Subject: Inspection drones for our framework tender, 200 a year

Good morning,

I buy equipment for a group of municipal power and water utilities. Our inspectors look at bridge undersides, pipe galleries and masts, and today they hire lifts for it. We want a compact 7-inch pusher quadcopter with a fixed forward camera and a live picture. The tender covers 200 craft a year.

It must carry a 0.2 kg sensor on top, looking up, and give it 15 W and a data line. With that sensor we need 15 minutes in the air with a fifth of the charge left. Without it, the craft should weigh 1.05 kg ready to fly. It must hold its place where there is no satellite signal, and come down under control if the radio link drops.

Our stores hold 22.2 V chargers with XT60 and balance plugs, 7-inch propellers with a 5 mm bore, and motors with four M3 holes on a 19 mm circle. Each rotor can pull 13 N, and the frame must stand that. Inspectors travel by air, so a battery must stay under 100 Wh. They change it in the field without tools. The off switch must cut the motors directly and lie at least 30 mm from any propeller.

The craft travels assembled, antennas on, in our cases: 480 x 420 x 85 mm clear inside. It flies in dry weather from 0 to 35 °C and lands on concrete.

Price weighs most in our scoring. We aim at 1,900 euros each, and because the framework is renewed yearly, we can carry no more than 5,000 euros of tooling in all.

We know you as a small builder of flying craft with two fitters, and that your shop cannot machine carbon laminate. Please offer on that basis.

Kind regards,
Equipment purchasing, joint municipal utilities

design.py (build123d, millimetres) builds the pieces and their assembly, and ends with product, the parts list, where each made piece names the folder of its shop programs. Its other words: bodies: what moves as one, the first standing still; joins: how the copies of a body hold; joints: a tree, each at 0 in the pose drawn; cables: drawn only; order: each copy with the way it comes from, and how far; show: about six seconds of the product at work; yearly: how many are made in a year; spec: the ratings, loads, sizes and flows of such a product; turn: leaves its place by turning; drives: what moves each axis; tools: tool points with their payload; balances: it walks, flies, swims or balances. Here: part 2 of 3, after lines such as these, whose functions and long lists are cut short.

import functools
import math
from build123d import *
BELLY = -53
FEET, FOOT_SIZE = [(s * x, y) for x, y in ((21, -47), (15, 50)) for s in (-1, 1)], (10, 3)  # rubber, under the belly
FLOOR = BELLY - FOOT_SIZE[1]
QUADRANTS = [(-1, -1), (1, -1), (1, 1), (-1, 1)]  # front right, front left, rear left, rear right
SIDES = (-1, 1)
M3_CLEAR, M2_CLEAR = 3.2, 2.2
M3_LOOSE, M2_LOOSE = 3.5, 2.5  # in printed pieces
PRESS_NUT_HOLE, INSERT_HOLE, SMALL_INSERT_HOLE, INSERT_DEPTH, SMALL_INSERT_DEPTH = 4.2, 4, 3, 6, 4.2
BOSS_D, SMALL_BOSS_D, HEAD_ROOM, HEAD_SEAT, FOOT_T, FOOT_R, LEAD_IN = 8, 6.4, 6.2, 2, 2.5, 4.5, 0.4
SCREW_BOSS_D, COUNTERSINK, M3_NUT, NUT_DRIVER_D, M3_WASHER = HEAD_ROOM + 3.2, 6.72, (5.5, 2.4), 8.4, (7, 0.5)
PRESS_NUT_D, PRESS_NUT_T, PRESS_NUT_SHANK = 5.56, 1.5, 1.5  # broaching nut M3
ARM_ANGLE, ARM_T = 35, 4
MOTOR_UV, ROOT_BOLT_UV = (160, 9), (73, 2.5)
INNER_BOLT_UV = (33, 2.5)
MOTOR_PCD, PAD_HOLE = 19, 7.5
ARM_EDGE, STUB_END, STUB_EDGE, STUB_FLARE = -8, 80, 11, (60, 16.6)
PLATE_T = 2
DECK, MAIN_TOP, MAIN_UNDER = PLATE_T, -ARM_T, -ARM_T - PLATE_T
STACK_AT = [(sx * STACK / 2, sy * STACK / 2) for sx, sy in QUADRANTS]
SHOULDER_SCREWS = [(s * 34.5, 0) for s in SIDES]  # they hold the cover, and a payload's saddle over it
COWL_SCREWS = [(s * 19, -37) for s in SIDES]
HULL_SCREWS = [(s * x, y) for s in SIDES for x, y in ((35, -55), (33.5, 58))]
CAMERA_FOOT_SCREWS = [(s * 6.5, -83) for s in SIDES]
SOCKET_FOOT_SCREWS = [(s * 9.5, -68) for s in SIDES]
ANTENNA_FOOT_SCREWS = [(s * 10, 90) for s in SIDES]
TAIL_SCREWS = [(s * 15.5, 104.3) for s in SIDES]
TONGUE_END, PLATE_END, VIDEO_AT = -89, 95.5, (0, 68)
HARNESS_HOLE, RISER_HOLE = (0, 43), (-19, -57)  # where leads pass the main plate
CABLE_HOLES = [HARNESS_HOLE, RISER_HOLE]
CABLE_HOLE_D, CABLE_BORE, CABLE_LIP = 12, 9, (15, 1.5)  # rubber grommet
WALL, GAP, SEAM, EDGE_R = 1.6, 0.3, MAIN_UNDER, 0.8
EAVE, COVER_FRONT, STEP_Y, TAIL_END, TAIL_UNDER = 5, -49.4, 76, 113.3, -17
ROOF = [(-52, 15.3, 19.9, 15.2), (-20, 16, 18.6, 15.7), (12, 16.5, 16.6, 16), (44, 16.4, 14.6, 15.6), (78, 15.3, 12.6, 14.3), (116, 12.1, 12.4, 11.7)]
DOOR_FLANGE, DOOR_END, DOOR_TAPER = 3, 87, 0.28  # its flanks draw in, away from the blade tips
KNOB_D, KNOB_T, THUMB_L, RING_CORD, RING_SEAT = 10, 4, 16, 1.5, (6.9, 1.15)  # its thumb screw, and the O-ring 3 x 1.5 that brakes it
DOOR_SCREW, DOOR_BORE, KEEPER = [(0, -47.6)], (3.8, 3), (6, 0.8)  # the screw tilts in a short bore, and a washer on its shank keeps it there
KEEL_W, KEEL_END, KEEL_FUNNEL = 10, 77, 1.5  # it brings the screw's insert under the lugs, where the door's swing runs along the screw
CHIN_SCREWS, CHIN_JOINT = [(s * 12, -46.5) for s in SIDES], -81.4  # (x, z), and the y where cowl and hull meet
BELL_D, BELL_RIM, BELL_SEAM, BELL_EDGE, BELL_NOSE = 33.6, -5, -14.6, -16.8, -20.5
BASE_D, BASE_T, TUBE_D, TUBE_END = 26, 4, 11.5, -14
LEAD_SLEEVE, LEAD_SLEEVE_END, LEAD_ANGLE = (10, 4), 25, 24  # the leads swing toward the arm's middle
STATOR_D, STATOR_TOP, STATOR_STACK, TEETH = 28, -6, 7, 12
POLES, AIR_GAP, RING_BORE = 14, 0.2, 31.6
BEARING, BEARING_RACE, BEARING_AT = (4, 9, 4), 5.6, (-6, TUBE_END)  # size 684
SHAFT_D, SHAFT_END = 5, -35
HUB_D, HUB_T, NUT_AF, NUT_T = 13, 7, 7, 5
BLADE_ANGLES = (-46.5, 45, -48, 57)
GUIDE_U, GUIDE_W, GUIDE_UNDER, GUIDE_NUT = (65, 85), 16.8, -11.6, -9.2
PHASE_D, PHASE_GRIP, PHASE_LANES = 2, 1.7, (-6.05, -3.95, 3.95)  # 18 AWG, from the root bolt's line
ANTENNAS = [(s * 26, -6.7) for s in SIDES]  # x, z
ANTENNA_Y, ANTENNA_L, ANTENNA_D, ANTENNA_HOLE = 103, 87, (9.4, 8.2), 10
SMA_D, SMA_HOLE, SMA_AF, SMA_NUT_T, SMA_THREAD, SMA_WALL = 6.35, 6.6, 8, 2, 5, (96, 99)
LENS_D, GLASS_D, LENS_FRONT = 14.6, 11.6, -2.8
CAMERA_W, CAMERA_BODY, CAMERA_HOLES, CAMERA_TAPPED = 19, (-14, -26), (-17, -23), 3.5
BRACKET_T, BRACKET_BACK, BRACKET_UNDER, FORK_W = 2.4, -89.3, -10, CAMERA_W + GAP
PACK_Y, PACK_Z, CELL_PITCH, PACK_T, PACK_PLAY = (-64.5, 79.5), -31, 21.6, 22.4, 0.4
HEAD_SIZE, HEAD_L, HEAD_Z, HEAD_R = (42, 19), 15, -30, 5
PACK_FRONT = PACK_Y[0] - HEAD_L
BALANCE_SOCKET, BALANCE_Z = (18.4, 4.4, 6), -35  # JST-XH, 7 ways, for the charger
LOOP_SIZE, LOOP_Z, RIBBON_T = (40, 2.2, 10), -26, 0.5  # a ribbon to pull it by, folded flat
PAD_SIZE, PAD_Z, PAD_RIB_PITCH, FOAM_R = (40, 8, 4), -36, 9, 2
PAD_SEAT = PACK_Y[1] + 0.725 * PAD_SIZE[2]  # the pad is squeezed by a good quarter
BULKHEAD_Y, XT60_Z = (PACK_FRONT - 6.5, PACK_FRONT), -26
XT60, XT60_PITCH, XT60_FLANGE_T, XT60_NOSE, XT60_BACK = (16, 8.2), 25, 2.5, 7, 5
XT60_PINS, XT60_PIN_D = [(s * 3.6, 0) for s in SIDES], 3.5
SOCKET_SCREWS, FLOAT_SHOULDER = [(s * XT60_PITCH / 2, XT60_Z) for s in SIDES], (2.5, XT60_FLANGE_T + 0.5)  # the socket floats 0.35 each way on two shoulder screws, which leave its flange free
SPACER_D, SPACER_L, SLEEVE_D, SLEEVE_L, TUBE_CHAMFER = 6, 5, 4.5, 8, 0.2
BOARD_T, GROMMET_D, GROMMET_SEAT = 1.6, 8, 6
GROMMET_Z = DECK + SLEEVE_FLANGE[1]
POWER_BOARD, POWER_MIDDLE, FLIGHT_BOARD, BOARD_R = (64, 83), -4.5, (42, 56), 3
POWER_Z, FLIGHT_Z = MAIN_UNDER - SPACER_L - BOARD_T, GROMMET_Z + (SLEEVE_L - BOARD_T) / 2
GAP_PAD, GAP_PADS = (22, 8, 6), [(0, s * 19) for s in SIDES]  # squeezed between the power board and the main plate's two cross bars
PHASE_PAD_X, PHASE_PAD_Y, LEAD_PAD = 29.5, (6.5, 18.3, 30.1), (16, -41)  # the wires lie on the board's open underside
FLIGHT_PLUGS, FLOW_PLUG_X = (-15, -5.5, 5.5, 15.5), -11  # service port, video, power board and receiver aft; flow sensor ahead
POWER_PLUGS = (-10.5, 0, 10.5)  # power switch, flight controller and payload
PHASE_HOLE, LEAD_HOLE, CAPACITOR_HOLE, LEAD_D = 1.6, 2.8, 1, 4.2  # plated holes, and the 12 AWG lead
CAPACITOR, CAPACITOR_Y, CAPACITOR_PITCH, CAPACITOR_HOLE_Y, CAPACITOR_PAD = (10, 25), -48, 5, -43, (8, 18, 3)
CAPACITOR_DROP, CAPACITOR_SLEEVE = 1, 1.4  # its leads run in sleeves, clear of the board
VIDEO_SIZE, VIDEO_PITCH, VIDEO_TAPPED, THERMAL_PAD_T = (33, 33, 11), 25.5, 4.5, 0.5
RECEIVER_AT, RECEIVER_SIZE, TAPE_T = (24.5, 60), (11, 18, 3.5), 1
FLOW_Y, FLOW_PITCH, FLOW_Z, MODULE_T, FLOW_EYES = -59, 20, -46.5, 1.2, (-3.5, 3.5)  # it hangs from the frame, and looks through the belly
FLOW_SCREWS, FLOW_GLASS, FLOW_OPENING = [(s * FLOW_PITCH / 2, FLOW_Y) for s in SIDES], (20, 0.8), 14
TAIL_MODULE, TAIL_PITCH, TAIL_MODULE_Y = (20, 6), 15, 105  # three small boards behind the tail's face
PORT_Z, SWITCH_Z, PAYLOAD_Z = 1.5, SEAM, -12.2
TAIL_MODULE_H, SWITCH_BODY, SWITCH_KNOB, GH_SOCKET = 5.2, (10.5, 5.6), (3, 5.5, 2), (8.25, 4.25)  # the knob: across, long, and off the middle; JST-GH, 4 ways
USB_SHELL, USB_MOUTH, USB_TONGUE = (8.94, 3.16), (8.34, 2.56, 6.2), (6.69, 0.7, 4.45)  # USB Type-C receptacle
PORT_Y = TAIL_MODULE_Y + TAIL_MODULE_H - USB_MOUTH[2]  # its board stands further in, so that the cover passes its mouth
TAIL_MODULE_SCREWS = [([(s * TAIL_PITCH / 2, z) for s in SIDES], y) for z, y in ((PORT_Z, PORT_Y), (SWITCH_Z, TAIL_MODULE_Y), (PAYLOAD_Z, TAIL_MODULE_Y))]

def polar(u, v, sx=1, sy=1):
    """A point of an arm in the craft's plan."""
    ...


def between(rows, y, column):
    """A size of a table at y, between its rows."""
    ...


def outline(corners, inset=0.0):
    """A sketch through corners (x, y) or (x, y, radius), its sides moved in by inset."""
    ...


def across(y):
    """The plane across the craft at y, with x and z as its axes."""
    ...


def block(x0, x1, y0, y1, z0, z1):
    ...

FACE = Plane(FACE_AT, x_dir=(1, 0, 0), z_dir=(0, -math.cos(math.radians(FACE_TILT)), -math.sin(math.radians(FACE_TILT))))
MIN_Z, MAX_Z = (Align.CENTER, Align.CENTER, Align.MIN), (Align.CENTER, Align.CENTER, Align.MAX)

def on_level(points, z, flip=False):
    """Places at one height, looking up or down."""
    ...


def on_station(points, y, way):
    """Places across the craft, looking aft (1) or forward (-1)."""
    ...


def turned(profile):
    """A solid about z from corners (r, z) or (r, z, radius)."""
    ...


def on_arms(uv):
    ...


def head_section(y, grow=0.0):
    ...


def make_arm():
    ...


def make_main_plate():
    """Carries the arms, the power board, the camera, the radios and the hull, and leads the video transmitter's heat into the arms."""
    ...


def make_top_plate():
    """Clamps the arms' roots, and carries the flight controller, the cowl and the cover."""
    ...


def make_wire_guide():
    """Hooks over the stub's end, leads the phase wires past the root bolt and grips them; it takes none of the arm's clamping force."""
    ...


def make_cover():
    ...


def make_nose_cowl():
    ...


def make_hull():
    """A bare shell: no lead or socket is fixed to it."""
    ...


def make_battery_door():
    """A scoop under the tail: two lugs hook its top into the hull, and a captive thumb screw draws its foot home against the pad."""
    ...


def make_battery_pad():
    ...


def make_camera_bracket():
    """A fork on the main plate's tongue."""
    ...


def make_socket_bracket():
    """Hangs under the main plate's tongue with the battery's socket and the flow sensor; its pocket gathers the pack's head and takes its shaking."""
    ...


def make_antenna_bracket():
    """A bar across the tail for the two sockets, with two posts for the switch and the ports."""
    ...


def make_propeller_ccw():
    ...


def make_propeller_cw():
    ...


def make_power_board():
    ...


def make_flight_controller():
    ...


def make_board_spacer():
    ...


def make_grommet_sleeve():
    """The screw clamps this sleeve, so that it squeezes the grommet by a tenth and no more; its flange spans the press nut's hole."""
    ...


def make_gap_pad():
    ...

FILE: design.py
# Bought: the motor

def make_motor_base():
    seat, (upper, lower), width = BEARING[1] / 2, BEARING_AT, BEARING[2]
    with BuildPart() as base:
        with BuildSketch():
            Circle(BASE_D / 2 - 4)
            with PolarLocations(0, 2, 45, 180):
                SlotOverall(BASE_D, 7)
            Rectangle(BASE_D, 12, align=(Align.MAX, Align.CENTER))
            Circle(BASE_D / 2, mode=Mode.INTERSECT)
        extrude(amount=-BASE_T)
        Cylinder(TUBE_D / 2, -TUBE_END, align=MAX_Z)
        add(turned([(0, 0), (seat, 0), (seat, upper), (seat - 0.7, upper), (seat - 0.7, lower + width), (seat, lower + width), (seat, lower), (0, lower)]), mode=Mode.SUBTRACT)
        with PolarLocations(MOTOR_PCD / 2, 4, 45):
            Hole(1.5)
    return base.part


def make_motor_lead_sleeve():
    """Heat-shrunk flat over the three leads."""
    with BuildPart() as sleeve:
        with BuildSketch(Plane.YZ.offset(BASE_D / 2)):
            RectangleRounded(*LEAD_SLEEVE, 1)
            SlotOverall(3 * PHASE_D + 0.4, PHASE_D + 0.2, mode=Mode.SUBTRACT)
        extrude(amount=LEAD_SLEEVE_END - BASE_D / 2)
    return sleeve.part


def make_motor_stator():
    with BuildPart() as stator:
        with BuildSketch(Plane.XY.offset(STATOR_TOP)):
            Circle(STATOR_D / 2)
            slot = [(7.3, -0.9), (12.9, -2.4), (13.2, -0.9), (15, -0.9), (15, 0.9), (13.2, 0.9), (12.9, 2.4), (7.3, 0.9)]
            with PolarLocations(0, TEETH, 180 / TEETH):
                add(outline(slot), mode=Mode.SUBTRACT)
            Circle(TUBE_D / 2, mode=Mode.SUBTRACT)
        extrude(amount=-STATOR_STACK)
    return stator.part


def make_motor_winding():
    """Twelve coils, linked by their end turns."""
    middle = STATOR_TOP - STATOR_STACK / 2
    with BuildPart() as winding:
        with BuildSketch(Plane.YZ.offset(7.8)) as turn:
            with Locations((0, middle)):
                RectangleRounded(3.9, STATOR_STACK + 2.6, 1.2)
                Rectangle(2.2, STATOR_STACK, mode=Mode.SUBTRACT)
        coil = extrude(amount=4.2, mode=Mode.PRIVATE)
        with PolarLocations(0, TEETH):
            add(coil)
        add(turned([(7, STATOR_TOP), (8.4, STATOR_TOP), (8.4, STATOR_TOP + 1), (7, STATOR_TOP + 1)]))
    return winding.part


def ring(outer, inner, z0, z1):
    with BuildPart() as part:
        with BuildSketch(Plane.XY.offset(z0)):
            Circle(outer / 2)
            Circle(inner / 2, mode=Mode.SUBTRACT)
        extrude(amount=z1 - z0)
    return part.part


def make_motor_bearing_outer():
    return ring(BEARING[1], BEARING_RACE + 0.2, 0, BEARING[2])  # with its balls and shields


def make_motor_bearing_inner():
    return ring(BEARING_RACE, BEARING[0], 0, BEARING[2])


def make_motor_flux_ring():
    return ring(BELL_D, RING_BORE, BELL_SEAM, BELL_RIM)


def make_motor_magnets():
    """Fourteen arcs in their glue bed."""
    with BuildPart() as magnets:
        add(ring(RING_BORE, STATOR_D + 2 * AIR_GAP, STATOR_TOP - STATOR_STACK - 0.3, STATOR_TOP + 0.3))
        with PolarLocations(RING_BORE / 2 - 0.4, POLES):
            Box(3, 1.2, 40, align=(Align.MAX, Align.CENTER, Align.CENTER), mode=Mode.SUBTRACT)
    return magnets.part


def make_motor_bell():
    r, hub = BELL_D / 2, HUB_D / 2 - 0.5
    with BuildPart() as bell:
        add(turned([(r - 0.3, BELL_SEAM), (r, BELL_SEAM - 0.3), (r, BELL_EDGE - 0.5, 1.6), (hub + 1, BELL_NOSE + 0.8), (hub, BELL_NOSE), (SHAFT_D / 2, BELL_NOSE), (SHAFT_D / 2, TUBE_END - 0.6),
                    (hub - 1, TUBE_END - 0.6), (hub, BELL_NOSE + 2.8), (RING_BORE / 2 - 0.3, BELL_EDGE + 1), (RING_BORE / 2 - 0.3, BELL_SEAM)]))
        with BuildSketch(Plane.XY.offset(BELL_SEAM)):
            with PolarLocations(0, 6):
                add(outline([(7.6, -2.4, 1), (13.6, -5.6, 1.5), (13.6, 5.6, 1.5), (7.6, 2.4, 1)]))
        extrude(amount=-8, mode=Mode.SUBTRACT)
    return bell.part


def make_motor_shaft():
    """With the washer and screw that keep it in its bearings."""
    top, r, journal = BEARING_AT[0] + BEARING[2], SHAFT_D / 2, BEARING[0] / 2
    with BuildPart() as shaft:
        add(turned([(0, top + 1.7), (1.2, top + 1.7), (2.2, top + 0.5), (2.8, top + 0.5), (2.8, top), (journal, top),
                    (journal, TUBE_END), (r, TUBE_END), (r, SHAFT_END + 0.5), (r - 0.5, SHAFT_END), (0, SHAFT_END)]))
    return shaft.part


def make_propeller_nut():
    with BuildPart() as nut:
        with BuildSketch():
            RegularPolygon(NUT_AF / 2, 6, major_radius=False)
            Circle(NUT_AF / 2 + 0.35, mode=Mode.INTERSECT)
        extrude(amount=-NUT_T)
        Cone(NUT_AF / 2 + 0.4, NUT_AF / 2 + 1.2, 1, align=MAX_Z)
        Hole(SHAFT_D / 2)
    return nut.part


# Bought: camera, radios, sensor and supply

def make_camera():
    front, back = CAMERA_BODY
    with BuildPart() as camera:
        with BuildSketch(Plane.XY.offset(back)):
            RectangleRounded(CAMERA_W, CAMERA_W, 2)
        extrude(amount=front - back)
        add(turned([(0, front), (6, front), (6, front + 4), (LENS_D / 2, front + 4), (LENS_D / 2, LENS_FRONT, 0.5),
                    (GLASS_D / 2 + 0.5, LENS_FRONT), (GLASS_D / 2, LENS_FRONT - 0.8), (GLASS_D / 2, LENS_FRONT - 3), (0, LENS_FRONT - 3)]))
        with Locations(*[Plane((s * CAMERA_W / 2, 0, depth), z_dir=(s, 0, 0)) for s in SIDES for depth in CAMERA_HOLES]):
            Cylinder(1, CAMERA_TAPPED, align=MAX_Z, mode=Mode.SUBTRACT)
    return camera.part


def make_camera_lens():
    r, rim = GLASS_D / 2, LENS_FRONT - 1
    with BuildPart() as lens:
        with BuildSketch(Plane.XZ):
            with BuildLine():
                Polyline((0, rim + 1.5), (0, rim - 2), (r, rim - 2), (r, rim))
                TangentArc((0, rim + 1.5), (r, rim), tangent=(1, 0))
            make_face()
        revolve(axis=Axis.Z)
    return lens.part


def make_antenna():
    foot, tip = (d / 2 for d in ANTENNA_D)
    collar, cap = 19, ANTENNA_L - 8
    with BuildPart() as antenna:
        add(turned([(SMA_D / 2, 0), (foot, 0), (foot, collar - 0.4), (foot - 0.3, collar), (foot, collar + 0.4), (tip + 0.1, collar + 14), (tip, cap - 0.5), (tip - 0.3, cap), (tip, cap + 0.5),
                    (tip, ANTENNA_L, 3), (0, ANTENNA_L), (0, SMA_THREAD), (SMA_D / 2, SMA_THREAD)]))
    return antenna.part


def make_antenna_socket():
    with BuildPart() as socket:
        with BuildSketch():
            RegularPolygon(SMA_AF / 2, 6, major_radius=False)
        extrude(amount=-2)
        Cylinder(1.8, 8, align=MAX_Z)
        Cylinder(SMA_D / 2, ANTENNA_Y + SMA_THREAD - SMA_WALL[0], align=MIN_Z)
    return socket.part


def make_socket_nut():
    with BuildPart() as nut:
        with BuildSketch():
            RegularPolygon(SMA_AF / 2, 6, major_radius=False)
        extrude(amount=SMA_NUT_T)
        Hole(SMA_D / 2)
    return nut.part


def make_video_transmitter():
    w, l, h = VIDEO_SIZE
    with BuildPart() as unit:
        with BuildSketch():
            RectangleRounded(w, l, 3)
        extrude(amount=h)
        with Locations((0, 0, h)), GridLocations(3, 0, 9, 1):
            Box(1.8, l, 3, align=MAX_Z, mode=Mode.SUBTRACT)
        with GridLocations(VIDEO_PITCH, VIDEO_PITCH, 2, 2):
            Cylinder(1, VIDEO_TAPPED, align=MIN_Z, mode=Mode.SUBTRACT)
    return unit.part


def make_thermal_pad():
    with BuildPart() as pad:
        with BuildSketch():
            RectangleRounded(*VIDEO_SIZE[:2], 3)
            with GridLocations(VIDEO_PITCH, VIDEO_PITCH, 2, 2):
                Circle(M2_LOOSE / 2, mode=Mode.SUBTRACT)
        extrude(amount=THERMAL_PAD_T)
    return pad.part


def make_receiver():
    w, l, h = RECEIVER_SIZE
    with BuildPart() as unit:
        Box(w, l, MODULE_T, align=MIN_Z)
        Box(w - 2, l - 6, h, align=MIN_Z)
    return unit.part


def make_receiver_tape():
    with BuildPart() as tape:
        Box(*RECEIVER_SIZE[:2], TAPE_T, align=MIN_Z)
    return tape.part


def make_flow_sensor():
    with BuildPart() as unit:
        with BuildSketch():
            RectangleRounded(FLOW_PITCH + 6, 16, 2)
        extrude(amount=MODULE_T)
        Box(8, 5, 3.6, align=MIN_Z)
        with Locations(*[(0, y) for y in FLOW_EYES]):
            Cylinder(2.6, 4.6, align=MAX_Z)
        with GridLocations(FLOW_PITCH, 0, 2, 1):
            Hole(M2_CLEAR / 2)
    return unit.part


def make_sensor_glass():
    with BuildPart() as glass:
        Cylinder(FLOW_GLASS[0] / 2, FLOW_GLASS[1], align=MAX_Z)
    return glass.part


def tail_module():
    with BuildPart() as board:
        with BuildSketch():
            RectangleRounded(*TAIL_MODULE, 1)
        extrude(amount=MODULE_T)
        with GridLocations(TAIL_PITCH, 0, 2, 1):
            Hole(M2_CLEAR / 2)
    return board.part


def make_service_port():
    """An upright USB Type-C receptacle on its board."""
    with BuildPart() as unit:
        add(tail_module())
        with BuildSketch(Plane.XY.offset(MODULE_T)):
            SlotOverall(*USB_SHELL)
            SlotOverall(*USB_MOUTH[:2], mode=Mode.SUBTRACT)
        extrude(amount=USB_MOUTH[2])
        with Locations((0, 0, MODULE_T)):
            Box(*USB_TONGUE, align=MIN_Z)
    return unit.part


def make_power_switch():
    side, length, throw = SWITCH_KNOB
    with BuildPart() as unit:
        add(tail_module())
        with Locations((0, 0, MODULE_T)):
            Box(*SWITCH_BODY, TAIL_MODULE_H, align=MIN_Z)
        with Locations((throw, 0, MODULE_T + TAIL_MODULE_H)):
            Box(side, side, length, align=MIN_Z)
        chamfer(unit.edges().group_by(Axis.Z)[-1], LEAD_IN)
    return unit.part


def make_payload_socket():
    with BuildPart() as unit:
        add(tail_module())
        with BuildSketch(Plane.XY.offset(MODULE_T)):
            Rectangle(*GH_SOCKET)
            Rectangle(GH_SOCKET[0] - 2, GH_SOCKET[1] - 1.4, mode=Mode.SUBTRACT)
        extrude(amount=TAIL_MODULE_H)
    return unit.part


def xt60_nose(grow=0.0):
    """The keyed section of an XT60 plug: minus lies at the bevelled end, on the craft's right, and plus at the square end."""
    w, h = XT60[0] / 2 - 1.3 + grow, XT60[1] / 2 - 1.1 + grow
    return [(w, h), (2 - w, h), (-w, h - 2), (-w, 2 - h), (2 - w, -h), (w, -h)]


def make_battery():
    """Two rows of cells, 70.2 long, with their straps; the head holds the fuse, the protection board and the backs of both plugs."""
    with BuildPart() as pack:
        with BuildSketch(across(PACK_Y[1])), Locations((0, PACK_Z)):
            SlotCenterToCenter(2 * CELL_PITCH, PACK_T)
        extrude(amount=PACK_Y[1] - PACK_Y[0])
        chamfer(pack.faces().sort_by(Axis.Y)[0].edges(), 3 * LEAD_IN)
        with BuildSketch(across(PACK_Y[1])), Locations((0, PACK_Z)), GridLocations(CELL_PITCH, PACK_T + 9, 2, 2):
            Circle(5.3)
        extrude(amount=PACK_Y[1] - PACK_Y[0], mode=Mode.SUBTRACT)
        extrude(head_section(PACK_Y[0]), HEAD_L)
        chamfer(pack.faces().sort_by(Axis.Y)[0].edges(), 3 * LEAD_IN)
        extrude(across(PACK_FRONT) * outline([(x, XT60_Z + z) for x, z in xt60_nose()]), XT60_NOSE)
        chamfer(pack.faces().sort_by(Axis.Y)[0].edges(), 2 * LEAD_IN)
        with Locations(*on_station([(x, XT60_Z) for x, _ in XT60_PINS], PACK_FRONT - XT60_NOSE, -1)):
            Hole(XT60_PIN_D / 2, XT60_NOSE)
        with Locations(*on_station([(0, BALANCE_Z)], PACK_FRONT, -1)):
            Box(*BALANCE_SOCKET, align=MAX_Z, mode=Mode.SUBTRACT)
    return pack.part


def make_pull_loop():
    """Its ends lie under the pack's sleeve; opened, it takes a finger."""
    length, fold, width = LOOP_SIZE
    with BuildPart() as loop:
        with BuildSketch():
            SlotOverall(length, fold)
            SlotOverall(length - 2 * RIBBON_T, fold - 2 * RIBBON_T, mode=Mode.SUBTRACT)
        extrude(amount=width / 2, both=True)
    return loop.part


def make_battery_socket():
    """XT60 for a panel; its flange bears on y = 0."""
    (w, h), depth = XT60, BULKHEAD_Y[1] - BULKHEAD_Y[0]
    with BuildPart() as socket:
        add(block(-w / 2, w / 2, -XT60_BACK, depth - GAP, -h / 2, h / 2))
        with BuildSketch(Plane.XZ):
            RectangleRounded(XT60_PITCH + 8, h + 4, 4)
        extrude(amount=XT60_FLANGE_T)
        extrude(across(depth) * outline(xt60_nose(0.05)), XT60_NOSE, mode=Mode.SUBTRACT)
        with Locations(*on_station(XT60_PINS, 0, 1)):
            Hole(XT60_PIN_D / 2)
        with Locations(Plane.XZ), GridLocations(XT60_PITCH, 0, 2, 1):
            Hole(M3_CLEAR / 2)
    return socket.part


def make_socket_pin():
    """With its solder cup."""
    with BuildPart() as pin:
        Cylinder(XT60_PIN_D / 2, XT60_BACK + XT60_NOSE - 1.5, align=MIN_Z)
        chamfer(pin.edges().sort_by(Axis.Z)[-1], LEAD_IN)
        Cylinder(2.2, 4, align=MAX_Z)
    return pin.part


def make_capacitor():
    """Lies ahead of the power board, its sleeved leads bent up through it."""
    d, length = CAPACITOR
    reach = CAPACITOR_HOLE_Y - CAPACITOR_Y
    with BuildPart() as can:
        with Locations(Plane.XZ):
            Cylinder(d / 2, length, align=MIN_Z)
            fillet(can.edges().filter_by(GeomType.CIRCLE), 0.8)
            with GridLocations(CAPACITOR_PITCH, 0, 2, 1):
                Cylinder(CAPACITOR_SLEEVE / 2, reach + 0.6, align=MAX_Z)
        with Locations((0, reach, 0)), GridLocations(CAPACITOR_PITCH, 0, 2, 1):
            Cylinder(0.45, CAPACITOR_DROP + BOARD_T + 1, align=MIN_Z)
    return can.part


def make_capacitor_pad():
    with BuildPart() as pad:
        Box(*CAPACITOR_PAD, align=MAX_Z)
    return pad.part


def make_cable_grommet():
    bore, seat, (d, lip) = CABLE_BORE / 2, CABLE_HOLE_D / 2, CABLE_LIP
    with BuildPart() as grommet:
        add(turned([(bore, -lip, 0.6), (d / 2, -lip, 1), (d / 2, 0), (seat, 0), (seat, PLATE_T), (d / 2, PLATE_T), (d / 2, PLATE_T + lip, 1), (bore, PLATE_T + lip, 0.6)]))
    return grommet.part


def make_friction_ring():
    with BuildPart() as part:
        Torus(1.5 + RING_CORD / 2, RING_CORD / 2)
    return part.part


def make_grommet():
    r, seat, z = GROMMET_D / 2, GROMMET_SEAT / 2, (SLEEVE_L - BOARD_T) / 2
    with BuildPart() as grommet:
        add(turned([(SLEEVE_D / 2, 0), (r, 0, 0.8), (r, z), (seat, z), (seat, z + BOARD_T), (r, z + BOARD_T), (r, SLEEVE_L, 0.8), (SLEEVE_D / 2, SLEEVE_L)]))
    return grommet.part


def make_thumb_screw():
    with BuildPart() as screw:
        Cylinder(KNOB_D / 2, KNOB_T, align=MIN_Z)
        with PolarLocations(KNOB_D / 2 + 0.3, 16):
            Cylinder(0.6, KNOB_T, align=MIN_Z, mode=Mode.SUBTRACT)
        Cylinder(1.5, THUMB_L, align=MAX_Z)
        chamfer(screw.edges().sort_by(Axis.Z)[0], LEAD_IN)
    return screw.part


def make_screw_keeper():
    return ring(KEEPER[0], 3, 0, KEEPER[1])


def make_foot():
    d, height = FOOT_SIZE
    with BuildPart() as foot:
        Cone(d / 2 - 0.8, d / 2, height, align=MAX_Z)
    return foot.part


# Bought: fasteners

def socket_screw(profile, af, top):
    with BuildPart() as screw:
        add(turned(profile))
        with BuildSketch(Plane.XY.offset(top)):
            RegularPolygon(af / 2, 6, major_radius=False)
        extrude(amount=-0.55 * af, mode=Mode.SUBTRACT)
    return screw.part


def make_button_screw(length):
    return socket_screw([(0, 1.65), (1.3, 1.65), (2.3, 1.2, 2), (2.85, 0.3), (2.85, 0), (1.5, 0), (1.5, 0.35 - length), (1.15, -length), (0, -length)], 2, 1.65)


def make_countersunk_screw(length):
    return socket_screw([(0, 0), (COUNTERSINK / 2, 0), (1.5, 1.5 - COUNTERSINK / 2), (1.5, 0.3 - length), (1.2, -length), (0, -length)], 2, 0)


def make_small_screw(length):
    return socket_screw([(0, 2), (1.75, 2), (1.9, 1.8), (1.9, 0), (1, 0), (1, 0.25 - length), (0.75, -length), (0, -length)], 1.5, 2)


def make_pan_screw(length):
    with BuildPart() as screw:
        add(turned([(0, 1.6), (1.2, 1.6), (2, 0.7), (2, 0), (1, 0), (1, 0.25 - length), (0.75, -length), (0, -length)]))
        with Locations((0, 0, 1.6)), PolarLocations(0, 2, angular_range=180):
            Box(2, 0.5, 1, align=MAX_Z, mode=Mode.SUBTRACT)
    return screw.part


def make_float_screw():
    """Its shoulder seats on the insert."""
    r, length = FLOAT_SHOULDER[0] / 2, FLOAT_SHOULDER[1]
    return socket_screw([(0, 2), (2.2, 2), (2.5, 1.7), (2.5, 0), (r, 0), (r, -length), (1, -length), (1, -length - 2.75), (0.75, -length - 3), (0, -length - 3)], 1.5, 2)


def make_nut():
    with BuildPart() as nut:
        with BuildSketch():
            RegularPolygon(M3_NUT[0] / 2, 6, major_radius=False)
        extrude(amount=M3_NUT[1])
        Hole(1.5)
    return nut.part


def make_press_nut():
    with BuildPart() as nut:
        Cylinder(PRESS_NUT_D / 2, PRESS_NUT_T, align=MIN_Z)
        Cylinder(PRESS_NUT_HOLE / 2, PRESS_NUT_SHANK, align=MAX_Z)  # its knurl, 4.7 across, cuts into the plate
        Hole(1.5)
    return nut.part


def make_washer():
    return ring(M3_WASHER[0], M3_CLEAR, 0, M3_WASHER[1])


def make_insert():
    return ring(INSERT_HOLE, 3, -4, 0)


def make_small_insert():
    return ring(SMALL_INSERT_HOLE, 2, -3, 0)


# Where things stand. The craft rests on its feet.

CRAFT = Pos(0, 0, -FLOOR)
UP, DOWN, AFT, FORE = (0, 0, 1), (0, 0, -1), (0, 1, 0), (0, -1, 0)
ROTORS = ["front right", "front left", "rear left", "rear right"]
HEADINGS = [math.degrees(math.atan2(*polar(1, 0, sx, sy)[::-1])) for sx, sy in QUADRANTS]
MOTOR_AT = on_arms(MOTOR_UV)


def placed(points, z, flip=False):
    return [CRAFT * place for place in on_level(points, z, flip)]


def facing(points, y, way):
    return [CRAFT * place for place in on_station(points, y, way)]


def toward_motor(r, across_lead):
    """A point (u, v) of a motor's leads, r from its axis."""
    c, s = math.cos(math.radians(LEAD_ANGLE)), math.sin(math.radians(LEAD_ANGLE))
    return MOTOR_UV[0] - r * c - across_lead * s, MOTOR_UV[1] - r * s + across_lead * c


def along_arms(uv, z):
    return [p * Rot(0, 0, heading) for p, heading in zip(placed(on_arms(uv), z), HEADINGS)]


if __name__ == "__main__":
    arms = [CRAFT * Pos(0, 0, -ARM_T / 2) * Rot(0, 0, heading) * Rot(180 * (sx != sy), 0, 0) for heading, (sx, sy) in zip(HEADINGS, QUADRANTS)]
    motors = along_arms(MOTOR_UV, MAIN_TOP)
    bearings = [motor * Pos(0, 0, z) for motor in motors for z in BEARING_AT]
    lead_sleeves = [motor * Pos(0, 0, -LEAD_SLEEVE[1] / 2) * Rot(0, 0, 180 + sx * sy * LEAD_ANGLE) for motor, (sx, sy) in zip(motors, QUADRANTS)]
    hubs = [p * Rot(0, 0, angle) for p, angle in zip(placed(MOTOR_AT, MAIN_TOP + BELL_NOSE - HUB_T / 2), BLADE_ANGLES)]
    motor_screws = [p * Rot(0, 0, 45 + 90 * k) * Pos(MOTOR_PCD / 2, 0) for p in along_arms(MOTOR_UV, 0) for k in range(4)]
    press_nuts = [*placed([*on_arms(ROOT_BOLT_UV), *on_arms(INNER_BOLT_UV), *ANTENNA_FOOT_SCREWS], MAIN_UNDER, True), *placed(STACK_AT, MAIN_TOP),
                  *placed([*STACK_AT, *SHOULDER_SCREWS, *COWL_SCREWS], 0, True)]
    inserts = [*placed(HULL_SCREWS, SEAM), *facing(CHIN_SCREWS, CHIN_JOINT, -1), *facing(DOOR_SCREW, KEEL_END - KEEL_FUNNEL, 1), *placed(TAIL_SCREWS, SEAM, True),
               *placed([*CAMERA_FOOT_SCREWS, *SOCKET_FOOT_SCREWS], MAIN_UNDER)]
    tail_seats = [place for pair, y in TAIL_MODULE_SCREWS for place in facing(pair, y, 1)]
    small_inserts = [*placed(FLOW_SCREWS, FLOW_Z), *facing(SOCKET_SCREWS, BULKHEAD_Y[0], -1), *tail_seats]

    short_screws = [*placed(SOCKET_FOOT_SCREWS, MAIN_TOP), *placed(ANTENNA_FOOT_SCREWS, MAIN_TOP + FOOT_T), *placed(HULL_SCREWS, MAIN_TOP),
                    *placed(COWL_SCREWS, DECK + FOOT_T), *facing(CHIN_SCREWS, CHIN_JOINT - HEAD_SEAT, -1), *placed(TAIL_SCREWS, SEAM - HEAD_SEAT, True)]
    frame_screws = [*placed(on_arms(INNER_BOLT_UV), DECK), *placed(STACK_AT, POWER_Z, True), *placed(CAMERA_FOOT_SCREWS, MAIN_TOP + FOOT_T)]
    camera = CRAFT * Location(FACE)
    module_screws = [*placed([(VIDEO_AT[0] + sx * VIDEO_PITCH / 2, VIDEO_AT[1] + sy * VIDEO_PITCH / 2) for sx, sy in QUADRANTS], MAIN_UNDER, True),
                     *[camera * Pos(s * (FORK_W / 2 + BRACKET_T), 0, depth) * Rot(0, 90 * s, 0) for s in SIDES for depth in CAMERA_HOLES]]

    def copies(places, piece):
        return [place * piece for place in places]

    assembly = Compound(children=[
        CRAFT * Pos(0, 0, MAIN_UNDER) * make_main_plate(),  # Main plate-1
        CRAFT * make_top_plate(),  # Top plate-1
        *copies(arms, make_arm()),  # Arm
        *copies(along_arms(ROOT_BOLT_UV, 0), make_wire_guide()),  # Wire guide
        CRAFT * make_cover(),  # Cover-1
        CRAFT * make_nose_cowl(),  # Nose cowl-1
        CRAFT * make_hull(),  # Hull-1
        CRAFT * make_battery_door(),  # Battery door-1
        *copies(facing([(0, PAD_Z)], PAD_SEAT, -1), make_battery_pad()),  # Battery pad
        CRAFT * make_camera_bracket(),  # Camera bracket-1
        CRAFT * make_socket_bracket(),  # Socket bracket-1
        CRAFT * make_antenna_bracket(),  # Antenna bracket-1
        *copies(hubs[0::2], make_propeller_ccw()),  # Propeller CCW
        *copies(hubs[1::2], make_propeller_cw()),  # Propeller CW
        CRAFT * Pos(0, 0, POWER_Z) * make_power_board(),  # Power board-1
        CRAFT * Pos(0, 0, FLIGHT_Z) * make_flight_controller(),  # Flight controller-1
        *copies(placed(STACK_AT, MAIN_UNDER - SPACER_L), make_board_spacer()),  # Board spacer
        *copies(placed(STACK_AT, DECK), make_grommet_sleeve()),  # Grommet sleeve
        *copies(placed(STACK_AT, GROMMET_Z), make_grommet()),  # Grommet
        *copies(placed(GAP_PADS, MAIN_UNDER), make_gap_pad()),  # Gap pad
        *copies(placed(CABLE_HOLES, MAIN_UNDER), make_cable_grommet()),  # Cable grommet
        *copies(motors, make_motor_base()),  # Motor base
        *copies(lead_sleeves, make_motor_lead_sleeve()),  # Motor lead sleeve
        *copies(motors, make_motor_stator()),  # Motor stator
        *copies(motors, make_motor_winding()),  # Motor winding
        *copies(bearings, make_motor_bearing_outer()),  # Motor bearing outer
        *copies(bearings, make_motor_bearing_inner()),  # Motor bearing inner
        *copies(motors, make_motor_shaft()),  # Motor shaft
        *copies(motors, make_motor_bell()),  # Motor bell
        *copies(motors, make_motor_flux_ring()),  # Motor flux ring
        *copies(motors, make_motor_magnets()),  # Motor magnets
        *copies(placed(MOTOR_AT, MAIN_TOP + BELL_NOSE - HUB_T), make_propeller_nut()),  # Propeller nut
        camera * make_camera(),  # Camera-1
        camera * make_camera_lens(),  # Camera lens-1
        *copies(facing(ANTENNAS, ANTENNA_Y, 1), make_antenna()),  # Antenna
        *copies(facing(ANTENNAS, SMA_WALL[0], 1), make_antenna_socket()),  # Antenna socket
        *copies(facing(ANTENNAS, SMA_WALL[1], 1), make_socket_nut()),  # Socket nut
        CRAFT * Pos(*VIDEO_AT, MAIN_TOP) * make_thermal_pad(),  # Thermal pad-1
        CRAFT * Pos(*VIDEO_AT, MAIN_TOP + THERMAL_PAD_T) * make_video_transmitter(),  # Video transmitter-1
        CRAFT * Pos(*RECEIVER_AT, MAIN_TOP) * make_receiver_tape(),  # Receiver tape-1
        CRAFT * Pos(*RECEIVER_AT, MAIN_TOP + TAPE_T) * make_receiver(),  # Receiver-1
        CRAFT * Pos(0, FLOW_Y, FLOW_Z) * make_flow_sensor(),  # Flow sensor-1
        CRAFT * Pos(0, FLOW_Y, BELLY + FLOW_GLASS[1]) * make_sensor_glass(),  # Sensor glass-1
        *copies(facing([(0, PORT_Z)], PORT_Y, 1), make_service_port()),  # Service port
        *copies(facing([(0, SWITCH_Z)], TAIL_MODULE_Y, 1), make_power_switch()),  # Power switch
        *copies(facing([(0, PAYLOAD_Z)], TAIL_MODULE_Y, 1), make_payload_socket()),  # Payload socket
        CRAFT * make_battery(),  # Battery-1
        CRAFT * Pos(0, PACK_Y[1] + LOOP_SIZE[1] / 2, LOOP_Z) * make_pull_loop(),  # Pull loop-1
        CRAFT * Pos(0, BULKHEAD_Y[0], XT60_Z) * make_battery_socket(),  # Battery socket-1
        *copies(facing([(x, XT60_Z) for x, _ in XT60_PINS], BULKHEAD_Y[0] - XT60_BACK, 1), make_socket_pin()),  # Socket pin
        *copies(facing(SOCKET_SCREWS, BULKHEAD_Y[0] - FLOAT_SHOULDER[1], -1), make_float_screw()),  # Float screw
        CRAFT * Pos(0, CAPACITOR_Y, POWER_Z - CAPACITOR_DROP) * make_capacitor(),  # Capacitor-1
        CRAFT * Pos(0, CAPACITOR_Y - CAPACITOR[1] / 2, MAIN_UNDER) * make_capacitor_pad(),  # Capacitor pad-1
        *copies(facing(DOOR_SCREW, DOOR_END, 1), make_thumb_screw()),  # Thumb screw
        *copies(facing(DOOR_SCREW, DOOR_END - RING_SEAT[1] / 2, 1), make_friction_ring()),  # Friction ring
        *copies(facing(DOOR_SCREW, KEEL_END + 1, 1), make_screw_keeper()),  # Screw keeper
        *copies(placed(FEET, BELLY), make_foot()),  # Foot
        *copies(motor_screws, make_button_screw(8)),  # Motor screw
        *copies(placed(on_arms(ROOT_BOLT_UV), DECK), make_button_screw(14)),  # Root bolt
        *copies(along_arms(ROOT_BOLT_UV, GUIDE_NUT - M3_NUT[1]), make_nut()),  # Guide nut
        *copies(frame_screws, make_button_screw(10)),  # Frame screw
        *copies(placed(STACK_AT, GROMMET_Z + SLEEVE_L), make_washer()),  # Stack washer
        *copies(placed(STACK_AT, GROMMET_Z + SLEEVE_L + M3_WASHER[1]), make_button_screw(12)),  # Stack screw
        *copies(short_screws, make_button_screw(6)),  # Short screw
        *copies(placed(SHOULDER_SCREWS, EAVE), make_countersunk_screw(8)),  # Shoulder screw
        *copies(module_screws, make_small_screw(5)),  # Module screw
        *copies(placed(FLOW_SCREWS, FLOW_Z + MODULE_T), make_pan_screw(4)),  # Belly screw
        *copies([seat * Pos(0, 0, MODULE_T) for seat in tail_seats], make_small_screw(4)),  # Tail screw
        *copies(press_nuts, make_press_nut()),  # Press nut
        *copies(inserts, make_insert()),  # Insert
        *copies(small_inserts, make_small_insert()),  # Small insert
    ])


def names(piece, first, last=None):
    return [f"{piece}-{k}" for k in range(first, (last or first) + 1)]


def point(x, y, z):
    return [round(x, 2), round(y, 2), round(z - FLOOR, 2)]


def lead(d, colour, *way):
    return {"d": d, "finish": f"{colour} rubber", "through": [["airframe", point(*p)] for p in way]}


def phase_wire(sx, sy, k):
    """From the motor's sleeve along the arm's underside, through the wire guide and the hull's notch, and down round the power board's edge onto its pad."""
    v, close, low, under = ROOT_BOLT_UV[1] + PHASE_LANES[k], MAIN_TOP - PHASE_D / 2 - 0.15, MAIN_UNDER - PHASE_D / 2, POWER_Z - PHASE_D / 2
    row, sleeved, wall = (k - 1) * (PHASE_D + 0.1), MAIN_TOP - LEAD_SLEEVE[1] / 2, 52 + 0.7 * v
    way = [*[(*toward_motor(r, row), sleeved) for r in (BASE_D / 2, LEAD_SLEEVE_END - 5, LEAD_SLEEVE_END)], (128, row - 2.6, close - 0.2), (118, row - 2.3, close), (106, row - 1.6, close),
           (GUIDE_U[1] + 9, v, close), (GUIDE_U[1] + 4, v, close - 0.3), (STUB_END + 1, v, low), (ROOT_BOLT_UV[0], v, low), (GUIDE_U[0], v, low), (wall + 3, v, low - 0.1), (wall - 1, v, low - 0.9)]
    inside = [[(36.2, 20.5, -10.6), (33, 15.5, -13.3), (30.6, 11, under)], [(36.6, 23.9, -10.9), (33.4, 21.7, -13.2)], [(36.8, 33.6, -11), (33.6, 31.4, -13.2)]][k]
    pad = (PHASE_PAD_X, PHASE_PAD_Y[k] - (0, -0.7, 1.6)[k], under)
    return lead(PHASE_D, "black", *[(*polar(u, w, sx, sy), z) for u, w, z in way], *[(sx * x, sy * y, z) for x, y, z in (*inside, pad)])


def battery_lead(side, colour):
    """12 AWG, soldered across the socket's cup; a quarter circle takes it aft, past the bracket, onto its pad under the power board."""
    cup, pad = Vector(XT60_PINS[1][0], BULKHEAD_Y[0] - XT60_BACK - 3, XT60_Z), Vector(*LEAD_PAD, POWER_Z - LEAD_D / 2)
    out, r = Vector(pad.X - cup.X, 0, pad.Z - cup.Z), 3.4 * LEAD_D
    bend = [cup + out - out.normalized() * r * (1 - math.sin(a)) + Vector(0, r * (1 - math.cos(a)), 0) for a in map(math.radians, range(0, 91, 15))]
    return lead(LEAD_D, colour, *[(side * p.X, p.Y, p.Z) for p in (cup, *bend, bend[-1] + Vector(0, 8, 0), pad - Vector(0, 8, 0), pad)])


def pairs(way):
    """A four-way lead: the supply's twisted pair beside the data's."""
    points, apart = [Vector(p) for p in way], [Vector(0.65, 0, 0)]
    for before, after in zip([points[0], *points], [*points[1:], points[-1]]):
        heading = (after - before).normalized()
        apart.append((apart[-1] - heading * apart[-1].dot(heading)).normalized() * apart[0].length)
    return [lead(1.2, colour, *[p + step * s for p, step in zip(points, apart[1:])]) for s, colour in zip(SIDES, ("red", "yellow"))]


def thread(male, d, pitch, start, end):
    return {"male": male, "d": d, "pitch": pitch, "from": list(start), "to": list(end)}


def tapped_square(d, pitch, side, depth):
    return [thread(False, d, pitch, (sx * side / 2, sy * side / 2, 0), (sx * side / 2, sy * side / 2, depth)) for sx, sy in QUADRANTS]


def put(copies, way, travel=20):
    return {"put": copies, "from": list(way), "travel": travel}


def motor(k, turning):
    fixed = [f"Motor {part}-{k}" for part in ("base", "lead sleeve", "stator", "winding")] + names("Motor bearing outer", 2 * k - 1, 2 * k)
    moving = [f"Motor {part}-{k}" for part in ("shaft", "bell", "flux ring", "magnets")] + names("Motor bearing inner", 2 * k - 1, 2 * k)
    return moving if turning else fixed


def printed(folder, finish="#38383a plastic"):
    return {"folder": folder, "material": "PA12", "finish": finish}


def routed(folder, material="aluminium 6061-T6"):
    return {"folder": folder, "material": material, "finish": "#303032 anodised aluminium"}


def motor_part(material, finish, grams, **more):
    return {"bought": "brushless outrunner motor 2807, 1300 rpm/V, 22.2 V 40 A peak", "material": material, "finish": finish, "grams": grams, **more}


PROPELLERS = ["Propeller CCW-1", "Propeller CW-1", "Propeller CCW-2", "Propeller CW-2"]
SPINS = (1, -1, 1, -1)
CAMERA_NAME, XT60_NAME = "HD camera 19 mm in an alloy case, with its lead, 5 V 1 W", "XT60 panel socket 60 A"
SMA_PITCH, FLIGHT_TOP, POWER_TOP = 25.4 / 36, FLIGHT_Z + BOARD_T, POWER_Z + BOARD_T
LENS_AXIS = tuple(FACE.z_dir)

# Ways of the signal leads, from plug to plug
PLUG_Y, PLUG_Z, BETWEEN_PLATES, VIDEO_FRONT = FLIGHT_BOARD[1] / 2, FLIGHT_TOP + 1.5, -1.3, VIDEO_AT[1] - VIDEO_SIZE[1] / 2
PORT_X, VIDEO_X, HARNESS_X, RECEIVER_X = FLIGHT_PLUGS
POWER_PLUG = (POWER_MIDDLE + POWER_BOARD[1] / 2 - 2, POWER_TOP + 1.5)
HARNESS = [(HARNESS_X, PLUG_Y - 2, PLUG_Z), (4.6, 35, PLUG_Z - 0.3), (2.2, 42.2, 5.4), (0.6, 45.4, -0.8), (0, 43.6, -6.6), (0, 38.5, POWER_PLUG[1]), (0, *POWER_PLUG)]
VIDEO_LEAD = [(VIDEO_X, PLUG_Y - 2, PLUG_Z), (VIDEO_X, 35, PLUG_Z - 1), (-8, 45, 1.8), (-9, VIDEO_FRONT, 0)]
RECEIVER_LEAD = [(RECEIVER_X, PLUG_Y - 2, PLUG_Z), (RECEIVER_X, 34, PLUG_Z - 1), (17.5, 44, 3), (23, 50, -0.2), (RECEIVER_AT[0], RECEIVER_AT[1] - 7.5, -1)]
PORT_LEAD = [(PORT_X, PLUG_Y - 2, PLUG_Z), (PORT_X, 34, PLUG_Z - 1), (-17, 44, 3.8), (-19, 54, 2), (-19, 68, 1.8), (-18.6, 82, 1.3), (-14, 89.5, 1.5), (-6, 93.5, 1.5), (-1, 99, PORT_Z), (0, PORT_Y, PORT_Z)]
SWITCH_LEAD, PAYLOAD_LEAD = ([(x, *POWER_PLUG), (x, 42, POWER_PLUG[1]), (0.6 * x, 62, POWER_PLUG[1]), (0.2 * x, 84, POWER_PLUG[1]), (0.2 * x, 96, -9.2), (0.1 * x, TAIL_MODULE_Y, z)]
                             for x, z in ((POWER_PLUGS[0], SWITCH_Z - 1.5), (POWER_PLUGS[2], PAYLOAD_Z + 1.5)))
FLOW_LEAD = [(-5, FLOW_Y - 4, FLOW_Z + MODULE_T + 1), (-11, -64.6, -44.2), (-17, -66.5, -43.6), (-23, -68, -39.5), (-25.2, -68.5, -32), (-25, -68.3, -23), (-23.2, -64, -15), (-20.4, -58.8, -10),
             (*RISER_HOLE, MAIN_UNDER + PLATE_T / 2), (-16.5, -54, 0.5), (-12.6, -48.5, 4.6), (FLOW_PLUG_X, -38, PLUG_Z - 0.6), (FLOW_PLUG_X, 2 - PLUG_Y, PLUG_Z)]
CAMERA_LEAD = [tuple(FACE.from_local_coords((0, 6, CAMERA_BODY[1]))), (0, -86, 1.4), (0, -74, -0.5), (0, -55, BETWEEN_PLATES), (0, -20, BETWEEN_PLATES), (2, 20, BETWEEN_PLATES),
               (5, 40, BETWEEN_PLATES), (5, VIDEO_FRONT, -1)]
COAX = [[(-VIDEO_SIZE[0] / 2, 62, -1), (-22, 65, -1.2), (-25.5, 73, -2.2), (-26, 81, -5.6), (ANTENNAS[0][0], SMA_WALL[0] - 8, ANTENNAS[0][1])],
        [(RECEIVER_AT[0], RECEIVER_AT[1] + 7.5, -1.2), (25, 74, -2), (26, 81, -5.6), (ANTENNAS[1][0], SMA_WALL[0] - 8, ANTENNAS[1][1])]]

product = {
    "name": "7-inch pusher quadcopter for inspection",
    "yearly": 200,
    "pieces": {
        "Main plate": routed("main_plate"),
        "Top plate": routed("top_plate"),
        "Arm": routed("arm", "aluminium 7075-T6"),
        "Wire guide": printed("wire_guide", "#2c2c2e plastic"),
        "Cover": printed("cover"),
        "Nose cowl": printed("nose_cowl"),
        "Hull": printed("hull"),
        "Battery door": printed("battery_door"),
        "Battery pad": {"folder": "battery_pad", "material": "foam", "finish": "black foam"},
        "Camera bracket": printed("camera_bracket"),
        "Socket bracket": printed("socket_bracket"),
        "Antenna bracket": printed("antenna_bracket"),
        "Propeller CCW": {"bought": "two-blade propeller 7 x 3.5, 5 mm bore, anticlockwise, balanced", "material": "PA6-GF30", "finish": "#222224 plastic", "grams": 5.4},
        "Propeller CW": {"bought": "two-blade propeller 7 x 3.5, 5 mm bore, clockwise, balanced", "material": "PA6-GF30", "finish": "#222224 plastic", "grams": 5.4},
        "Power board": {"folder": "power_board", "material": "FR4"},
        "Flight controller": {"folder": "flight_controller", "material": "FR4"},
        "Board spacer": {"bought": "round spacer for M3, 6 x 5", "material": "aluminium 6061-T6", "finish": "aluminium", "grams": 0.3},
        "Grommet sleeve": {"bought": "flanged spacer for M3, 4.5 x 8.5, flange 7 x 0.5", "material": "brass C360", "finish": "brass", "grams": 0.7},
        "Grommet": {"bought": "silicone board grommet, 6 mm hole, 9 long", "material": "silicone", "finish": "blue rubber", "grams": 0.3},
        "Gap pad": {"bought": "soft thermal pad 22 x 8 x 6, 6 W/mK, insulating, self-adhesive on one side", "material": "silicone", "finish": "grey rubber", "grams": 3.3},
        "Cable grommet": {"bought": "rubber grommet, 12 mm hole, 9 mm bore, for 2 mm sheet", "material": "rubber", "finish": "black rubber", "grams": 0.5},
        "Motor base": motor_part("aluminium 7075-T6", "#28282a paint", 4.5, threads=tapped_square(3, 0.5, MOTOR_PCD / math.sqrt(2), -BASE_T)),
        "Motor lead sleeve": motor_part("PVC", "black plastic", 0.2),
        "Motor stator": motor_part("electrical steel M270-35A", "#454548 paint", 13),
        "Motor winding": motor_part("copper", "#2e2622 paint", 7),
        "Motor bearing outer": motor_part("bearing steel 100Cr6", "steel", 0.7),
        "Motor bearing inner": motor_part("bearing steel 100Cr6", "steel", 0.3),
        "Motor shaft": motor_part("stainless steel 420", "blackened steel", 4, threads=[thread(True, SHAFT_D, 0.8, (0, 0, BELL_NOSE - HUB_T + 1), (0, 0, SHAFT_END))]),
        "Motor bell": motor_part("aluminium 7075-T6", "#303032 paint", 4.5),
        "Motor flux ring": motor_part("mild steel S235", "#303032 paint", 7.5),
        "Motor magnets": motor_part("sintered steel", "#3c3c3e paint", 7),
        "Propeller nut": {"bought": "flanged all-metal lock nut M5, reduced hexagon 7", "material": "stainless steel 304", "finish": "stainless steel", "grams": 1,
                          "threads": [thread(False, SHAFT_D, 0.8, (0, 0, 0), (0, 0, -NUT_T))]},
        "Camera": {"bought": CAMERA_NAME, "material": "aluminium 6061-T6", "finish": "black paint", "grams": 8,
                   "threads": [thread(False, 2, 0.4, (s * CAMERA_W / 2, 0, depth), (s * (CAMERA_W / 2 - CAMERA_TAPPED), 0, depth)) for s in SIDES for depth in CAMERA_HOLES]},
        "Camera lens": {"bought": CAMERA_NAME, "material": "glass", "finish": "clear", "grams": 0.7},
        "Antenna": {"bought": "dual-band rod antenna 2.4/5.8 GHz, SMA plug", "material": "ABS", "finish": "#303032 plastic", "grams": 7,
                    "threads": [thread(False, SMA_D, SMA_PITCH, (0, 0, 0), (0, 0, SMA_THREAD))]},
        "Antenna socket": {"bought": "SMA bulkhead socket with coaxial lead", "material": "brass C360", "finish": "brass", "grams": 3,
                           "threads": [thread(True, SMA_D, SMA_PITCH, (0, 0, 1), (0, 0, ANTENNA_Y + SMA_THREAD - SMA_WALL[0]))]},
        "Socket nut": {"bought": "SMA panel nut 1/4-36", "material": "brass C360", "finish": "brass", "grams": 0.4,
                       "threads": [thread(False, SMA_D, SMA_PITCH, (0, 0, 0), (0, 0, SMA_NUT_T))]},
        "Video transmitter": {"bought": "HD video transmitter 5.8 GHz with heat sink and lead, 9 V 6 W", "material": "aluminium 6061-T6", "finish": "dark grey paint", "grams": 20,
                              "threads": tapped_square(2, 0.4, VIDEO_PITCH, VIDEO_TAPPED)},
        "Thermal pad": {"bought": "thermal pad 33 x 33 x 0.5, 3 W/mK", "material": "silicone", "finish": "grey rubber", "grams": 1.2},
        "Receiver": {"bought": "radio receiver module 2.4 GHz with lead, 5 V 0.5 W", "material": "FR4", "finish": "green plastic", "grams": 1},
        "Receiver tape": {"bought": "double-sided foam tape pad 11 x 18", "material": "foam", "finish": "grey foam", "grams": 0.1},
        "Flow sensor": {"bought": "optical flow and range sensor module with lead, 5 V 0.3 W", "material": "FR4", "finish": "black plastic", "grams": 2},
        "Sensor glass": {"bought": "mineral glass disc 20 x 0.8", "material": "glass", "finish": "clear", "grams": 0.6},
        "Service port": {"bought": "USB Type-C receptacle on a board with its CC resistors and lead, 5 V", "material": "FR4", "finish": "steel", "grams": 1.5},
        "Power switch": {"bought": "change-over slide switch on a board with its lead, 50 V 0.5 A", "material": "FR4", "finish": "red plastic", "grams": 1.5},
        "Payload socket": {"bought": "JST-GH socket, 4 ways, on a board with its lead, 50 V 1 A", "material": "FR4", "finish": "white plastic", "grams": 1},
        "Battery": {"bought": "lithium-ion battery pack 6S1P 21700, 22.2 V 4.5 Ah 45 A (60 A for 10 s), with fuse, protection board, thermistor, balance socket and XT60 plug",
                    "finish": "#58585c plastic", "grams": 450},
        "Pull loop": {"bought": "polyester ribbon, 10 mm", "material": "fabric", "finish": "red fabric", "grams": 0.3},
        "Battery socket": {"bought": XT60_NAME, "material": "PA6", "finish": "yellow plastic", "grams": 3},
        "Socket pin": {"bought": XT60_NAME, "material": "brass C360", "finish": "brass", "grams": 1.3},
        "Float screw": {"bought": "shoulder screw M2, shoulder 2.5 x 3", "material": "stainless steel 303", "finish": "stainless steel", "grams": 0.4,
                        "threads": [thread(True, 2, 0.4, (0, 0, -FLOAT_SHOULDER[1]), (0, 0, -FLOAT_SHOULDER[1] - 3))]},
        "Capacitor": {"bought": "electrolytic capacitor 1000 uF 35 V, low ESR, 10 x 25, with sleeved leads", "material": "aluminium 1050-H14", "finish": "black plastic", "grams": 3},
        "Capacitor pad": {"bought": "double-sided foam tape pad 8 x 18 x 3", "material": "foam", "finish": "grey foam", "grams": 0.1},
        "Friction ring": {"bought": "ORING 3x1.5"},
        "Thumb screw": {"bought": "knurled thumb screw M3 x 16", "material": "stainless steel 303", "finish": "blackened steel", "grams": 3.1,
                        "threads": [thread(True, 3, 0.5, (0, 0, -DOOR_BORE[1]), (0, 0, -THUMB_L))]},
        "Screw keeper": {"bought": "push-on retaining washer for M3", "material": "PA6", "finish": "white plastic", "grams": 0.02},
        "Foot": {"bought": "FOOT 10x3"},
        # All screws and plain nuts but the thumb screw are set with medium threadlocker
        "Motor screw": {"bought": "ISO7380 M3x8", "finish": "stainless steel"},
        "Root bolt": {"bought": "ISO7380 M3x14", "finish": "stainless steel"},
        "Guide nut": {"bought": "ISO4032 M3", "finish": "stainless steel"},
        "Frame screw": {"bought": "ISO7380 M3x10", "finish": "stainless steel"},
        "Stack screw": {"bought": "ISO7380 M3x12", "finish": "stainless steel"},
        "Stack washer": {"bought": "ISO7089 M3"},
        "Short screw": {"bought": "ISO7380 M3x6", "finish": "blackened steel"},
        "Shoulder screw": {"bought": "ISO10642 M3x8", "finish": "stainless steel"},
        "Module screw": {"bought": "ISO4762 M2x5"},
        "Belly screw": {"bought": "ISO7045 M2x4"},  # its low head lies under a groove between the cells
        "Tail screw": {"bought": "ISO4762 M2x4"},
        "Press nut": {"bought": "knurled broaching nut M3", "material": "stainless steel 303", "finish": "stainless steel", "grams": 0.3,
                      "threads": [thread(False, 3, 0.5, (0, 0, PRESS_NUT_T), (0, 0, -PRESS_NUT_SHANK))]},
        "Insert": {"bought": "INSERT M3x4"},
        "Small insert": {"bought": "INSERT M2x3"},
    },
    "bodies": {"airframe": ["Main plate-1"], **{f"{name} rotor": [*motor(k, True), PROPELLERS[k - 1], f"Propeller nut-{k}"] for k, name in enumerate(ROTORS, 1)}},
    "joins": [
        *[[nut, "Main plate-1", "press"] for nut in names("Press nut", 1, 14)],
        *[[nut, "Top plate-1", "press"] for nut in names("Press nut", 15, 22)],
        # The inserts are knurled, and melted in with a hot tip
        *[[insert, "Hull-1", "press"] for insert in names("Insert", 1, 7)],
        *[[insert, "Cover-1", "press"] for insert in names("Insert", 8, 9)],
        *[[insert, "Socket bracket-1", "press"] for insert in names("Insert", 10, 13) + names("Small insert", 1, 4)],
        *[[insert, "Antenna bracket-1", "press"] for insert in names("Small insert", 5, 10)],
        *[[piece, "Hull-1", "glue"] for piece in [*names("Foot", 1, 4), "Sensor glass-1"]],
        ["Pull loop-1", "Battery-1", "glue"], ["Screw keeper-1", "Thumb screw-1", "press"],
        ["Receiver tape-1", "Main plate-1", "glue"], ["Receiver-1", "Receiver tape-1", "glue"], ["Battery pad-1", "Battery door-1", "glue"],
        ["Capacitor-1", "Power board-1", "solder"], ["Capacitor pad-1", "Main plate-1", "glue"], ["Capacitor-1", "Capacitor pad-1", "glue"],
        *[[pad, "Main plate-1", "glue"] for pad in names("Gap pad", 1, 2)],
    ],
    "joints": [{"name": name, "type": "hinge", "on": "airframe", "moves": f"{name} rotor", "at": point(*at, MAIN_TOP + STATOR_TOP), "axis": list(UP)}
               for name, at in zip(ROTORS, MOTOR_AT)],
    # The lock nut clamps each propeller on the bell's face, whose knurl carries the torque and is drawn smooth
    # A rotor hovers at 9,500 rpm, and is held to 20,000 rpm, where it lifts 13 N and takes 0.15 N m. All four together lift 40 N on the battery's 60 A.
    "drives": [{"joint": name, "by": [f"Motor stator-{k}", f"Motor magnets-{k}"], "rated": 0.15, "peak": 0.28, "speed": 120000} for k, name in enumerate(ROTORS, 1)],
    # A payload rides on top, over the centre of mass: its saddle seats in the two shoulders under longer shoulder screws, and its lead plugs into the tail
    "tools": [{"on": "Cover-1", "at": point(0, 0, between(ROOF, 0, 1)), "payload_kg": 0.2}],
    "balances": True,
